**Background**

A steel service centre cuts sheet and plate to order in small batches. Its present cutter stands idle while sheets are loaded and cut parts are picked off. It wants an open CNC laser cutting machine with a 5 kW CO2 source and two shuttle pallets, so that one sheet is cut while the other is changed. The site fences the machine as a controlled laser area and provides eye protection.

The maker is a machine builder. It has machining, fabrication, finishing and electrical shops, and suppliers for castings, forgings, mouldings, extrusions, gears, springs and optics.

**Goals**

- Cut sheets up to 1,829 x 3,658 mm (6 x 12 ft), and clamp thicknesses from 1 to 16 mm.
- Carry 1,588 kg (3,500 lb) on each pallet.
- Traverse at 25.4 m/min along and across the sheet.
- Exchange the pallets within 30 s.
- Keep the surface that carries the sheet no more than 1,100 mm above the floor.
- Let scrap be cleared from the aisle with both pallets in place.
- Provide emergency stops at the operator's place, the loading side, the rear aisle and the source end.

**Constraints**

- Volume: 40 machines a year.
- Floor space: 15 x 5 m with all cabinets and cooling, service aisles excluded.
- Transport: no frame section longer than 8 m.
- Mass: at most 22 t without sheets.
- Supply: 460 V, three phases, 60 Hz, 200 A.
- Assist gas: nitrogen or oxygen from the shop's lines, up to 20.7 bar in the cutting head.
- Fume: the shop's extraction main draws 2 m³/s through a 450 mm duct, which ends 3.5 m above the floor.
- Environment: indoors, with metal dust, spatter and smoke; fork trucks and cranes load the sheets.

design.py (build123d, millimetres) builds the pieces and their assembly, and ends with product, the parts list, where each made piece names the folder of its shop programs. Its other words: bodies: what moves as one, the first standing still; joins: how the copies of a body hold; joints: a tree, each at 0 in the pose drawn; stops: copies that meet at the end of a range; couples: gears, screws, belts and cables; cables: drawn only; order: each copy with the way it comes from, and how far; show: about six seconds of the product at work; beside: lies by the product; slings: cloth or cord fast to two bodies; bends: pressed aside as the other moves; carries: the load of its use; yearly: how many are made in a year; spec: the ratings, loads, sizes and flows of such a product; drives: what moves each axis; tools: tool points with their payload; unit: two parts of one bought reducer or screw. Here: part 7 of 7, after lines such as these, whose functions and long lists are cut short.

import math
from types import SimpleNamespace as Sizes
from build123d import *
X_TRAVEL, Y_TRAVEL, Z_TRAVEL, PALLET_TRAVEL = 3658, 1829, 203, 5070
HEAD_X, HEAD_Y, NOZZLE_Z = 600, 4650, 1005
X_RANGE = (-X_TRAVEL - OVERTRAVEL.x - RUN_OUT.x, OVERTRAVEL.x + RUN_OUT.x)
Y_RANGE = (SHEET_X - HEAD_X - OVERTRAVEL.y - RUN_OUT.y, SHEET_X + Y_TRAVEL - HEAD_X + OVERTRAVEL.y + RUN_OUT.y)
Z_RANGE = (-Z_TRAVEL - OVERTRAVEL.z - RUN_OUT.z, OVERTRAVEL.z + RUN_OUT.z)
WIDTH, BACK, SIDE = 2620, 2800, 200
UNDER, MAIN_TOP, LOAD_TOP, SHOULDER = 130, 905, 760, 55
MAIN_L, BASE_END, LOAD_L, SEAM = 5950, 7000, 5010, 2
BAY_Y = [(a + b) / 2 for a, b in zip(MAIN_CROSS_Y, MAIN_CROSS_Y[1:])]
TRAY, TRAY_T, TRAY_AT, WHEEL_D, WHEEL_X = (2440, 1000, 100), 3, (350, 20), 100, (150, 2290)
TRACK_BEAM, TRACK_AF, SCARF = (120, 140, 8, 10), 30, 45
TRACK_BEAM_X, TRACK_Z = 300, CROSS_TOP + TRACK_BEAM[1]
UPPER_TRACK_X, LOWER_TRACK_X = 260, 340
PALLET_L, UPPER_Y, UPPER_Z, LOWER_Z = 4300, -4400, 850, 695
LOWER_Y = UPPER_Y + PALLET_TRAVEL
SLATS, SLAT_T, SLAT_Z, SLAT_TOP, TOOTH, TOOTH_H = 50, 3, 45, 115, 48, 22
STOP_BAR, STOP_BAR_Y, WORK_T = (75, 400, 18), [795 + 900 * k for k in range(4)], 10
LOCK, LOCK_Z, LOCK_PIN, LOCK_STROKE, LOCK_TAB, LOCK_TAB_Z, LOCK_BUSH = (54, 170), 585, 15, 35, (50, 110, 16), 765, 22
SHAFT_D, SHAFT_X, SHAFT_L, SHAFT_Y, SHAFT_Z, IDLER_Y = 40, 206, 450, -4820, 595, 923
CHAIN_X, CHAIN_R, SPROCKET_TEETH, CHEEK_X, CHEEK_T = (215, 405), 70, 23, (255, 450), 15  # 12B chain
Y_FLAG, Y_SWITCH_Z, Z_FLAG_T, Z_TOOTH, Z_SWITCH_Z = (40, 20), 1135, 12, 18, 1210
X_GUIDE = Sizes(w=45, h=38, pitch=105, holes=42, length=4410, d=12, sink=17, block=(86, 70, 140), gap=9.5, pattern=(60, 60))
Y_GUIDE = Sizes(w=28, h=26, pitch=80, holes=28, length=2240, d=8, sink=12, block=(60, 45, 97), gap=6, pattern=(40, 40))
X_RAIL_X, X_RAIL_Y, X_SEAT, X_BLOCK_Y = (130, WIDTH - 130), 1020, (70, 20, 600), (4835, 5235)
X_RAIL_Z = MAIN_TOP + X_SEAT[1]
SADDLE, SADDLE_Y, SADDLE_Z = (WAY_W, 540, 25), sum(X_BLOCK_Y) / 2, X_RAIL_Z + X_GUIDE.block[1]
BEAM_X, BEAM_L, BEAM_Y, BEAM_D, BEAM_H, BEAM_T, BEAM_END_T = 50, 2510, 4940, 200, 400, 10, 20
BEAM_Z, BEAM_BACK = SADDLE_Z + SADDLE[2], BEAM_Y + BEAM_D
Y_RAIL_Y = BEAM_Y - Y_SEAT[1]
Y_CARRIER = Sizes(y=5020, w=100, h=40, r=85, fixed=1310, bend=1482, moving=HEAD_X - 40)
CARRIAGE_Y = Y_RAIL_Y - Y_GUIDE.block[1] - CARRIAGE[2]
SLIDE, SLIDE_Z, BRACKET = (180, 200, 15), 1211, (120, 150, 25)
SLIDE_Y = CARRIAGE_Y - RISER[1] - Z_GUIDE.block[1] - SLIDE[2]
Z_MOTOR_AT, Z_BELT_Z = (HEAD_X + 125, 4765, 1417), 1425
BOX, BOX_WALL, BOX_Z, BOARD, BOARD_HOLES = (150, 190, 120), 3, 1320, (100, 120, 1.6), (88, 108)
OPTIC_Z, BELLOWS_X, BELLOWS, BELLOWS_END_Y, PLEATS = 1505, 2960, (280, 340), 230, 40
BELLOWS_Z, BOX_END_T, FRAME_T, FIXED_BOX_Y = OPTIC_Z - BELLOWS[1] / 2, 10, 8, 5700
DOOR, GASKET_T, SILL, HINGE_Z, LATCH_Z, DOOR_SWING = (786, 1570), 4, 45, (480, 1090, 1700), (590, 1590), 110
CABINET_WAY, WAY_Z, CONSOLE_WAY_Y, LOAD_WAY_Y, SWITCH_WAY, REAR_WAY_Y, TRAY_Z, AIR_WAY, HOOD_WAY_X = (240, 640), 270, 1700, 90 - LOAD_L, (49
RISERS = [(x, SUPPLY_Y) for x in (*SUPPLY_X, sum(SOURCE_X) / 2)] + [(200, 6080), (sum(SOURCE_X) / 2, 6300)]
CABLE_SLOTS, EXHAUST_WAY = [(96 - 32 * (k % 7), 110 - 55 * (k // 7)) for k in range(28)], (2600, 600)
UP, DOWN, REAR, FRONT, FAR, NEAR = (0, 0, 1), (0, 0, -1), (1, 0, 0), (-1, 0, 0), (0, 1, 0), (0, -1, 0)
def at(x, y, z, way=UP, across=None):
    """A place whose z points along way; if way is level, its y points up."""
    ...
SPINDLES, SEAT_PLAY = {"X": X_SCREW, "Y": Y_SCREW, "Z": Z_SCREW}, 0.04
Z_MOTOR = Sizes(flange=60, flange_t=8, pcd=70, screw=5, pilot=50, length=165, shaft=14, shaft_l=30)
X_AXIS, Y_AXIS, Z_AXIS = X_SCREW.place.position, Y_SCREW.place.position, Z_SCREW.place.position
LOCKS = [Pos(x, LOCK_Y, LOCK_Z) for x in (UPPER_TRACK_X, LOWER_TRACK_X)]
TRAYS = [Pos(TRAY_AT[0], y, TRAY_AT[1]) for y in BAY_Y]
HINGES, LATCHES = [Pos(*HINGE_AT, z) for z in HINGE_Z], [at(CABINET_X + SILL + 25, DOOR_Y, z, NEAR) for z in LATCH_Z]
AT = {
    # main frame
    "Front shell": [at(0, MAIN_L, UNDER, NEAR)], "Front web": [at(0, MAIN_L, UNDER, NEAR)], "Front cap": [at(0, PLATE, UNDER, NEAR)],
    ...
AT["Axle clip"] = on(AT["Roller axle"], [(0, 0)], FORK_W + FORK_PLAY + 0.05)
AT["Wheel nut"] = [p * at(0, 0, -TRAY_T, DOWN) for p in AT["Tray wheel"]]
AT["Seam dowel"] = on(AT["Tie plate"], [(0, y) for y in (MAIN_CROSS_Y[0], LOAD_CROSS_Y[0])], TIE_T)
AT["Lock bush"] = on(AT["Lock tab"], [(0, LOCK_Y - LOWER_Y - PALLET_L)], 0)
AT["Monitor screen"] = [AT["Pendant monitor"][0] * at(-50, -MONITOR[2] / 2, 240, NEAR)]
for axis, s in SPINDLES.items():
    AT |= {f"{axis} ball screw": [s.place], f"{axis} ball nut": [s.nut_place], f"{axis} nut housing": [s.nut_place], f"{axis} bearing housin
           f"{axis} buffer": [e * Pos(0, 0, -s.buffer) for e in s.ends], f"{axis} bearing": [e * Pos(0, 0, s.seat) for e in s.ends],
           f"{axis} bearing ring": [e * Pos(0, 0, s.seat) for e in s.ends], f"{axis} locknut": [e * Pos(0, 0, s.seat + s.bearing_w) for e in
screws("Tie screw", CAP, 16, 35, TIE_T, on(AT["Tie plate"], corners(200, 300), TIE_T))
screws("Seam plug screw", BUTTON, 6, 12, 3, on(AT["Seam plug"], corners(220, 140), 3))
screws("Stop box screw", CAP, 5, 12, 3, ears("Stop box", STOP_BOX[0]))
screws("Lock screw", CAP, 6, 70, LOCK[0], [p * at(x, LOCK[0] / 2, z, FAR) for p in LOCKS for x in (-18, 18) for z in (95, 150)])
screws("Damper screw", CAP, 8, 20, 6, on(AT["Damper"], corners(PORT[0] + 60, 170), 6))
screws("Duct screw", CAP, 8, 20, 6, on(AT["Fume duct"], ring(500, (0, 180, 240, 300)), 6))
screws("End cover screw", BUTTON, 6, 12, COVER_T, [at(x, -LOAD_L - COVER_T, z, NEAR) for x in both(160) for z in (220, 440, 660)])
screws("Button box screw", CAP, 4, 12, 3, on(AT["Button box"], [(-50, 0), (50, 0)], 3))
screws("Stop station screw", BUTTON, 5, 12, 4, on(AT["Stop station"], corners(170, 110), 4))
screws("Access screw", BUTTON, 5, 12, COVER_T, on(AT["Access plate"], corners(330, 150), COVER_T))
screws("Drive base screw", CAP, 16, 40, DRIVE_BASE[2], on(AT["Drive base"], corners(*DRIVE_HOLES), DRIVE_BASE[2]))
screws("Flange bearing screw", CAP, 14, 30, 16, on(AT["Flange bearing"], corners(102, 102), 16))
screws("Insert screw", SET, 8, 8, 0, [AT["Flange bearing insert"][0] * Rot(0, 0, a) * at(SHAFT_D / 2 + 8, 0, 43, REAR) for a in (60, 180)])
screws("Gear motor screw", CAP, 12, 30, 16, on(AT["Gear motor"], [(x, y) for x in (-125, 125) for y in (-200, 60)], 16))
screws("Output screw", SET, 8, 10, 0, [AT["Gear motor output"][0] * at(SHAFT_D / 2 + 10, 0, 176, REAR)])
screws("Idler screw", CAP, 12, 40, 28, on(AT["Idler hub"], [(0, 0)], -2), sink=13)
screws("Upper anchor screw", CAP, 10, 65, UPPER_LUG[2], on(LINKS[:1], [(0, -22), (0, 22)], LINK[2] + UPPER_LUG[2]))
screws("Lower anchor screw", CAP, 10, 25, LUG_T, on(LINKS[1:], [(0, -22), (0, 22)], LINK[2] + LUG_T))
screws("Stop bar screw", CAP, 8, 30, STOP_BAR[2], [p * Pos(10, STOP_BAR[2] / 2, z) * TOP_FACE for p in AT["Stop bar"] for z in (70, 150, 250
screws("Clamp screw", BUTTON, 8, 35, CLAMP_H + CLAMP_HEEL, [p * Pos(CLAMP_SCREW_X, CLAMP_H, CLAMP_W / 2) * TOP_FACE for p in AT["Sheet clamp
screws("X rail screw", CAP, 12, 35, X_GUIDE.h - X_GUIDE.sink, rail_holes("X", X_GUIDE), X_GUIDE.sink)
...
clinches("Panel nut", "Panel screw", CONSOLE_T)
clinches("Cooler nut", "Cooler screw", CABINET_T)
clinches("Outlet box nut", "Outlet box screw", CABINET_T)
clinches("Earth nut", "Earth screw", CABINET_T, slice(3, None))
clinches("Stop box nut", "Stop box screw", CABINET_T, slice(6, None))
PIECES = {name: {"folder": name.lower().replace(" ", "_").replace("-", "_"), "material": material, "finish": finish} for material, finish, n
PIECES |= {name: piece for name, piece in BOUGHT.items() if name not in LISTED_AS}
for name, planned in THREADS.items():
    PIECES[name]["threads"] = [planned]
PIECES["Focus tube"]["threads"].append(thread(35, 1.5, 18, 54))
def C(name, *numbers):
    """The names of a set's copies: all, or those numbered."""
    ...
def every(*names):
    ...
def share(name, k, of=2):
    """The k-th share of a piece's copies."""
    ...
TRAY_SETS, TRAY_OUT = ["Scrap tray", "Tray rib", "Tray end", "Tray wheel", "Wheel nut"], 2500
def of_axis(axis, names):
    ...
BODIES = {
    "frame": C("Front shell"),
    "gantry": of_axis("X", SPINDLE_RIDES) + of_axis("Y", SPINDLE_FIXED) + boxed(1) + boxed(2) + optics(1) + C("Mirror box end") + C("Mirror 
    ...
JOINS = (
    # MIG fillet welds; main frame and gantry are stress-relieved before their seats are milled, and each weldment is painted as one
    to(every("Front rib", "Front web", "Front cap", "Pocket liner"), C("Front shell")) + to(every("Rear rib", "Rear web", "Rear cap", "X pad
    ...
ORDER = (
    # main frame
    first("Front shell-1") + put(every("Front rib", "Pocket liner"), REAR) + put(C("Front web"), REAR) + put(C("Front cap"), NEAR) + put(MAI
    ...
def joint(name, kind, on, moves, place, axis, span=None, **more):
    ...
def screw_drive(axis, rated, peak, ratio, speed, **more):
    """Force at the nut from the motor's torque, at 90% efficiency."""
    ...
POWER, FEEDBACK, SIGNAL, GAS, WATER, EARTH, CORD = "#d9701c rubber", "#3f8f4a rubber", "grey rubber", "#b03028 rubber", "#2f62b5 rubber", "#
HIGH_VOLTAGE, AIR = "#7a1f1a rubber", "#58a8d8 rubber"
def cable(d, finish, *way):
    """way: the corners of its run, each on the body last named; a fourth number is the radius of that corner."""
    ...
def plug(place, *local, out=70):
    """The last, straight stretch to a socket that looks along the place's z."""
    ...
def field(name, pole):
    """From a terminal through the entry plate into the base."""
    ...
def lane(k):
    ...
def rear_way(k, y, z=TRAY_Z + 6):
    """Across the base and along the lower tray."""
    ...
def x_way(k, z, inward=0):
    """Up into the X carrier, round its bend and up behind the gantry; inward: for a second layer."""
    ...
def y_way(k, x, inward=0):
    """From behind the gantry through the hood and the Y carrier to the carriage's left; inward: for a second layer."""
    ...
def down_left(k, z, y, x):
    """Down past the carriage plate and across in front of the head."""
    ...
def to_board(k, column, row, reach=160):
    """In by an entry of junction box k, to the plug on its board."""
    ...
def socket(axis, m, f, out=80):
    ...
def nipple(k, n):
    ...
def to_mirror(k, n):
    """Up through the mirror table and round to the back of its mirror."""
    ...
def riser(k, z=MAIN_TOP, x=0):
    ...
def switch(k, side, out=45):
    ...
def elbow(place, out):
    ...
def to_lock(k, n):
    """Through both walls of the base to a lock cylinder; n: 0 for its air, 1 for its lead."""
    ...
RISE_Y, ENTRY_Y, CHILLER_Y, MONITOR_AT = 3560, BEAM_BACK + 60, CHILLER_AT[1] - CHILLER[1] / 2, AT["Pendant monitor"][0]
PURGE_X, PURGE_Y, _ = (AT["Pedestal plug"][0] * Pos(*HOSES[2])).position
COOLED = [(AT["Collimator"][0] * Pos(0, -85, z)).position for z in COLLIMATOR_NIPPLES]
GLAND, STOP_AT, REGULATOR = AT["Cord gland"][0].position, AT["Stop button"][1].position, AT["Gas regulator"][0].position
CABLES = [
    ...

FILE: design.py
    *[cable(5, SIGNAL, "gantry", *to_board(1, k, -1, 135 + 12 * k)[::-1], (1055, ENTRY_Y, 1185 - 12 * k), (1055, BEAM_Y + 105, 1185 - 12 * k), (switch(5 + k, -1)[0].X, BEAM_Y + 105, Y_SWITCH_Z), *switch(5 + k, -1)) for k in (0, 1)],
    cable(6, SIGNAL, "gantry", *to_board(1, 0, 1, 150)[::-1], (1650, ENTRY_Y, BOX_Z + 150), (1650, ENTRY_Y, BOX_Z + 60)),
    # Z axis and head
    *[c for k, (d, finish, f, x) in enumerate(((10, POWER, 0.6, 2290), (8, FEEDBACK, 0.88, 2250)), 2) for c in (
        cable(d, finish, *field("Z amplifier", 0.7 * (k - 1)), *rear_way(k, RISE_Y), *x_way(k, 1195 - 12 * k), (x, ENTRY_Y, 1195 - 12 * k), (x, ENTRY_Y, BOX_Z - 28)),
        cable(d, finish, "gantry", (x, ENTRY_Y, BOX_Z + 28), *y_way(k, x), *down_left(k, 1375 + 15 * k, 4620 - 30 * k, Z_MOTOR_AT[0]), *socket("Z", Z_MOTOR, f, 97 + 30 * k)))],
    cable(8, SIGNAL, "gantry", *to_board(1, -1, 1)[:0:-1], *y_way(4, 1990), down_left(4, 0, 0, 0)[0], *to_board(2, -1, 1, 230)),
    cable(5, SIGNAL, "carriage", *to_board(2, -1, -1)[::-1], (HEAD_X - 125, 4620, 1075), (HEAD_X - 125, CARRIAGE_Y - 6, 1075), *switch(7, -1, Z_SWITCH_Z - 1095)),
    cable(5, SIGNAL, "carriage", *to_board(2, 0, -1)[::-1], (HEAD_X - 185, 4580, 1075), (HEAD_X - 185, 4580, 1200), "head", (HEAD_X - 150, 4610, 1340, 50), (HEAD_X - 100, HEAD_Y, 1262), (HEAD_X - 50, HEAD_Y, 1262)),
    cable(4, CORD, "carriage", *to_board(2, 1, -1)[::-1], (HEAD_X - 170, 4540, 1075), (HEAD_X - 170, 4540, 1150), "head", (HEAD_X - 110, 4580, 1270, 40), (HEAD_X - 65, 4630, 1190),
          (HEAD_X - 58, HEAD_Y, NOZZLE_Z + 100), *plug(AT["Ceramic"][0] * at(-12, 0, 3, FRONT), 0, 0, 0, out=28)),
    # nitrogen, oxygen, air and laser gas (helium, nitrogen and carbon dioxide) from the shop's lines; assist gas to the head, dry air to both ends of the beam path, air to the dampers and locks
    *[cable(d, finish, (BACK + 600, REGULATOR.Y + y, d / 2), (BACK + 290, REGULATOR.Y + y, d / 2), *plug(AT["Gas regulator"][0], y, -93, 130, out=160))
      for d, finish, y in ((8, SIGNAL, -170), (16, GAS, -135), (16, WATER, -95), (16, AIR, -55))],
    cable(6, SIGNAL, (lane(6), REGULATOR.Y + 150, REGULATOR.Z - 110), *rear_way(6, REGULATOR.Y + 150, TRAY_Z + 32)[:0:-1], (RISERS[4][0] + 1, REAR_WAY_Y - 12, TRAY_Z + 32), *riser(4, MAIN_TOP + 40, 1)),
    cable(12, CORD, *riser(4, MAIN_TOP + 40, 13)[::-1], (EXHAUST_WAY[0], MAIN_L + 200, EXHAUST_WAY[1]), (EXHAUST_WAY[0], MAIN_L - 20, EXHAUST_WAY[1])),
    cable(10, AIR, (lane(0), REGULATOR.Y + 180, REGULATOR.Z - 110), (lane(0), REGULATOR.Y + 180, TRAY_Z + 50), (lane(0), PURGE_Y, TRAY_Z + 50), (PURGE_X, PURGE_Y, TRAY_Z + 50), (PURGE_X, PURGE_Y, BELLOWS_Z + 10)),
    cable(8, AIR, (lane(5.5), REGULATOR.Y - 210, REGULATOR.Z + 40), (lane(5.5), RISE_Y, REGULATOR.Z + 40), *x_way(5.5, 1205, 10), (2640, ENTRY_Y + 30, 1205), *y_way(-1, 2640, 7)[:-1],
          (HEAD_X - 175, Y_CARRIER.y - 28, 1600), (HEAD_X - 175, 4725, 1600), (HEAD_X - 175, 4725, 1180), (HEAD_X - 115, 4715, 1180), (HEAD_X - 115, 4715, 1280), "head", (HEAD_X - 115, 4700, 1385), *elbow(AT["Purge fitting"][0], 73)),
    *[cable(6, AIR, (lane(4 + k), REGULATOR.Y + 120, REGULATOR.Z - 110), *rear_way(4 + k, REGULATOR.Y + 120, TRAY_Z + 20)[:0:-1], (AIR_WAY[0] - 12, REAR_WAY_Y - 38 + 13 * k, TRAY_Z + 20), *to_lock(k, 0)) for k in (0, 1)],
    cable(10, GAS, (lane(5), REGULATOR.Y - 210, REGULATOR.Z), (lane(5), RISE_Y, REGULATOR.Z), *x_way(5, 1133), (1650, ENTRY_Y, 1133), (1650, ENTRY_Y, BOX_Z - 60)),
    cable(10, GAS, "gantry", (1550, ENTRY_Y, BOX_Z + 60), *y_way(5, 1550), *down_left(5, 1437, 4515, HEAD_X + 260), (HEAD_X + 260, 4540, 1090), (HEAD_X + 190, 4600, 1090), (HEAD_X + 190, 4600, 1200),
          "head", (HEAD_X + 180, 4610, 1250), *elbow(AT["Gas fitting"][0], 58)),
    *[cable(6, AIR, (lane(k), REGULATOR.Y + 120, REGULATOR.Z - 110), *rear_way(k, REGULATOR.Y + 120, TRAY_Z + 20)[:0:-1], (AIR_WAY[0], REAR_WAY_Y - 90 + 13 * k, TRAY_Z + 20),
            (AIR_WAY[0] + 14, REAR_WAY_Y - 90 + 13 * k, AIR_WAY[1] - 12 + 8 * k), (AIR_WAY[0] + 14, y + 180, AIR_WAY[1] - 12 + 8 * k), *plug(AT["Damper"][3 - k] * at(-100, 0, 38, FRONT), 0, 0, 0, out=80)) for k, y in enumerate(BAY_Y[::-1])],
    # cooling water, through the collimator, the three mirrors and the lens housing in turn
    cable(10, WATER, (2562, CHILLER_Y, 1265), (2562, 6060, 1265), (COOLED[0].X, 6060, 1265), (COOLED[0].X, COOLED[0].Y, 1265), COOLED[0]),
    cable(10, WATER, COOLED[1], (COOLED[1].X, COOLED[1].Y, 1265), (BELLOWS_X + 63, COOLED[1].Y, 1265), *to_mirror(1, 0)),
    cable(10, WATER, *to_mirror(1, 1)[::-1], (BELLOWS_X + 77, MAIN_L, 1100), (lane(6), MAIN_L, TRAY_Z + 6), (lane(6), RISE_Y, TRAY_Z + 6), *x_way(6, 1265), (BELLOWS_X + 63, BEAM_BACK + 40, 1265), *to_mirror(0, 0)),
    cable(10, WATER, "gantry", *to_mirror(0, 1)[::-1], (BELLOWS_X + 77, ENTRY_Y, 1245), (2720, ENTRY_Y, 1245), *y_way(0, 2720), (HEAD_X - 175, nipple(2, 0)[0].Y, 1610), *nipple(2, 0)),
    cable(10, WATER, (2650, CHILLER_Y, TRAY_Z + 6), (2650, CHILLER_Y - 250, TRAY_Z + 6), (lane(7), CHILLER_Y - 250, TRAY_Z + 6), (lane(7), RISE_Y, TRAY_Z + 6), *x_way(7, 1215), (2680, ENTRY_Y, 1215),
          *y_way(1, 2680), *down_left(1, 1437, 4545, HEAD_X + 225), (HEAD_X + 225, 4684, 1437), (HEAD_X + 225, 4684, 1090), (HEAD_X + 150, 4684, 1090), (HEAD_X + 150, 4684, 1170),
          "head", (HEAD_X + 145, 4684, 1240), *elbow(AT["Hose fitting"][0], 53)),
    cable(10, WATER, "carriage", *nipple(2, 1)[::-1], (HEAD_X - 175, 4660, 1560), (HEAD_X - 175, 4684, 1440), (HEAD_X - 175, 4684, 1105), (HEAD_X - 130, 4684, 1105), (HEAD_X - 130, 4684, 1170),
          "head", (HEAD_X - 135, 4684, 1240), *elbow(AT["Hose fitting"][1], 53)),
]

LOCK_RANGES = {"upper lock": (0, LOCK_STROKE), "lower lock": (-LOCK_STROKE, 0)}

product = {
    "name": "Flying-optics CO2 laser cutter with two shuttle pallets",
    "yearly": 40,
    "pieces": PIECES,
    "bodies": BODIES,
    "joins": JOINS,
    "joints": [
        joint("X", "slide", "frame", "gantry", (X_RAIL_X[1], SADDLE_Y, X_RAIL_Z + X_GUIDE.h), FAR, X_RANGE),
        joint("Y", "slide", "gantry", "carriage", (HEAD_X, Y_RAIL_Y - Y_GUIDE.h, Y_AXIS.Z), REAR, Y_RANGE),
        joint("Z", "slide", "carriage", "head", (HEAD_X, SLIDE_Y + SLIDE[2], Z_AXIS.Z), UP, Z_RANGE),
        joint("pallets", "slide", "frame", "upper pallet", (UPPER_TRACK_X, UPPER_Y + PALLET_L / 2, TRACK_Z + TRACK_AF), FAR, (0, PALLET_TRAVEL), lifts_off=True, after={"lower lock": -LOCK_STROKE}),
        joint("lower pallet", "slide", "frame", "lower pallet", (LOWER_TRACK_X, LOWER_Y + PALLET_L / 2, TRACK_Z + TRACK_AF), FAR, (-PALLET_TRAVEL, 0), lifts_off=True),
        joint("X screw", "hinge", "frame", "X spindle", X_AXIS, FAR), joint("X rotor", "hinge", "frame", "X motor shaft", AT["X motor"][0].position, FAR),
        joint("Y screw", "hinge", "gantry", "Y spindle", Y_AXIS, REAR),
        joint("Z screw", "hinge", "carriage", "Z spindle", Z_AXIS, UP), joint("Z rotor", "hinge", "carriage", "Z motor shaft", Z_MOTOR_AT, UP),
        joint("pallet shaft", "hinge", "frame", "pallet shaft", (CHEEK_X[1], SHAFT_Y, SHAFT_Z), REAR),
        *[joint(name, "hinge", "frame", name, (x, IDLER_Y, SHAFT_Z), REAR) for name, x in zip(("outer idler", "inner idler"), CHAIN_X)],
        *[joint(name, "slide", "frame", f"{name} pin", (place * Pos(0, 0, LOCK[1] - 40)).position, UP, span) for (name, span), place in zip(LOCK_RANGES.items(), LOCKS)],
        *[joint(f"tray {k}", "slide", "frame", f"tray {k}", (place * Pos(TRAY[0] / 2, 0, TRAY[2] / 2)).position, REAR, (0, TRAY_OUT), comes_out=True, lifts_off=True) for k, place in enumerate(TRAYS, 1)],
        joint("door", "hinge", "frame", "door", HINGES[1].position, DOWN, (0, DOOR_SWING), after={"latch 1": 90, "latch 2": 90}, holds_by="hand"),
        *[joint(f"latch {k}", "hinge", "door", f"cam {k}", place.position, NEAR, (0, 90), holds_by=[f"Latch cam-{k}", f"Door latch-{k}"]) for k, place in enumerate(LATCHES, 1)],
    ],
    "couples": [
        *[{"follows": f"{a} screw", "drive": a, "ratio": -360 / s.lead, "between": of_axis(a, ["ball screw", "ball nut"]), "unit": True} for a, s in SPINDLES.items()],
        *[{"follows": f"{a} rotor", "drive": f"{a} screw", "between": of_axis(a, ["pinion", "pulley"]), "belt": f"{a} belt-1"} for a in "XZ"],
        {"follows": "pallet shaft", "drive": "pallets", "ratio": -math.degrees(1 / CHAIN_R), "between": ["Sprocket-1", "Chain anchor-1"], "belt": "Chain-1"},
        {"follows": "lower pallet", "drive": "pallet shaft", "ratio": math.radians(CHAIN_R), "between": ["Chain anchor-2", "Sprocket-2"], "belt": "Chain-2"},
        *[{"follows": name, "drive": "pallet shaft", "between": [f"Idler-{k}", f"Sprocket-{k}"], "belt": f"Chain-{k}"} for k, name in ((1, "outer idler"), (2, "inner idler"))],
    ],
    "stops": [{"joint": a, "at": end, "between": [f"{a} ball nut-1", f"{a} buffer-{k}"]} for a, s in SPINDLES.items() for k, end in enumerate(s.range, 1)]
    + [{"joint": "pallets", "at": 0, "between": ["Skirt cap-1", "Pallet buffer-1"]}, {"joint": "pallets", "at": PALLET_TRAVEL, "between": ["Skirt cap-2", "Pallet buffer-5"]}]
    + [{"joint": name, "at": end, "between": [f"Lock pin-{k}", f"Lock cylinder-{k}"]} for k, (name, span) in enumerate(LOCK_RANGES.items(), 1) for end in span]
    + [{"joint": f"tray {k + 1}", "at": 0, "between": [f"Tray end-{2 * k + 1}", f"Tray stop-{k + 1}"]} for k in range(len(TRAYS))]
    + [{"joint": f"latch {k}", "at": end, "between": [f"Latch cam-{k}", f"Door latch-{k}"]} for k in (1, 2) for end in (0, 90)]
    + [{"joint": "door", "at": 0, "between": ["Door gasket-1", "Cabinet shell-1"]}, {"joint": "door", "at": DOOR_SWING, "between": ["Door leaf-2", "Frame leaf-2"]}],
    "drives": [screw_drive("X", 19, 48, 2, 423), screw_drive("Y", 7.2, 21, 1, 423), screw_drive("Z", 1.27, 3.8, 1, 250, brake=True),
               {"joint": "pallets", "by": every("Gear motor", "Gear motor output"), "rated": 5000, "peak": 8000, "speed": 265, "brake": True},
               *[{"joint": name, "by": [f"Lock cylinder-{k}", f"Lock pin-{k}"], "rated": 375, "peak": 480, "speed": 150} for k, name in enumerate(LOCK_RANGES, 1)]],  # at 6 bar, in and out
    "tools": [{"on": "Nozzle-1", "at": [HEAD_X, HEAD_Y, NOZZLE_Z], "payload_kg": 3}],
    "slings": [[c, "frame", "gantry"] for c in every("Front way bellows", "Rear way bellows", "X beam bellows", "Source beam bellows")]
    + [[c, "gantry", "carriage"] for c in every("Short curtain bellows", "Long curtain bellows", "Y beam bellows")] + [["Z beam bellows-1", "carriage", "head"]],
    "bends": [["Slot lip-1", "Hanger-1"]],
    "cables": CABLES,
    "order": ORDER,
    "beside": C("Chiller"),
    "show": [
        {"move": {"X": -1200, "Y": 300}, "seconds": 1}, {"move": {"Z": SLAT_TOP + LOWER_Z + WORK_T + 1 - NOZZLE_Z}, "seconds": 0.5},
        {"move": {"Y": 1200}, "seconds": 0.7}, {"move": {"X": -2800}, "seconds": 0.9}, {"move": {"Y": 300}, "seconds": 0.7}, {"move": {"X": -1200}, "seconds": 0.9},
        {"move": {"Z": 0, "lower lock": -LOCK_STROKE}, "seconds": 0.4}, {"move": {"pallets": PALLET_TRAVEL, "X": 0, "Y": 0}, "seconds": 2}, {"move": {"upper lock": LOCK_STROKE}, "seconds": 0.3},
    ],
    "carries": [{"on": share("Slat", k), "newtons": 15_600} for k in (0, 1)],  # 1588 kg of plate on each pallet
    "spec": {"grams": 19_050_000, "volts": 460,
             "flows": [{"of": "nitrogen", "bar": 20.7, "in": list((AT["Gas fitting"][0] * Pos(0, 20, 19)).position), "out": [HEAD_X, HEAD_Y, NOZZLE_Z + 1], "bore": 1.4}]},
}
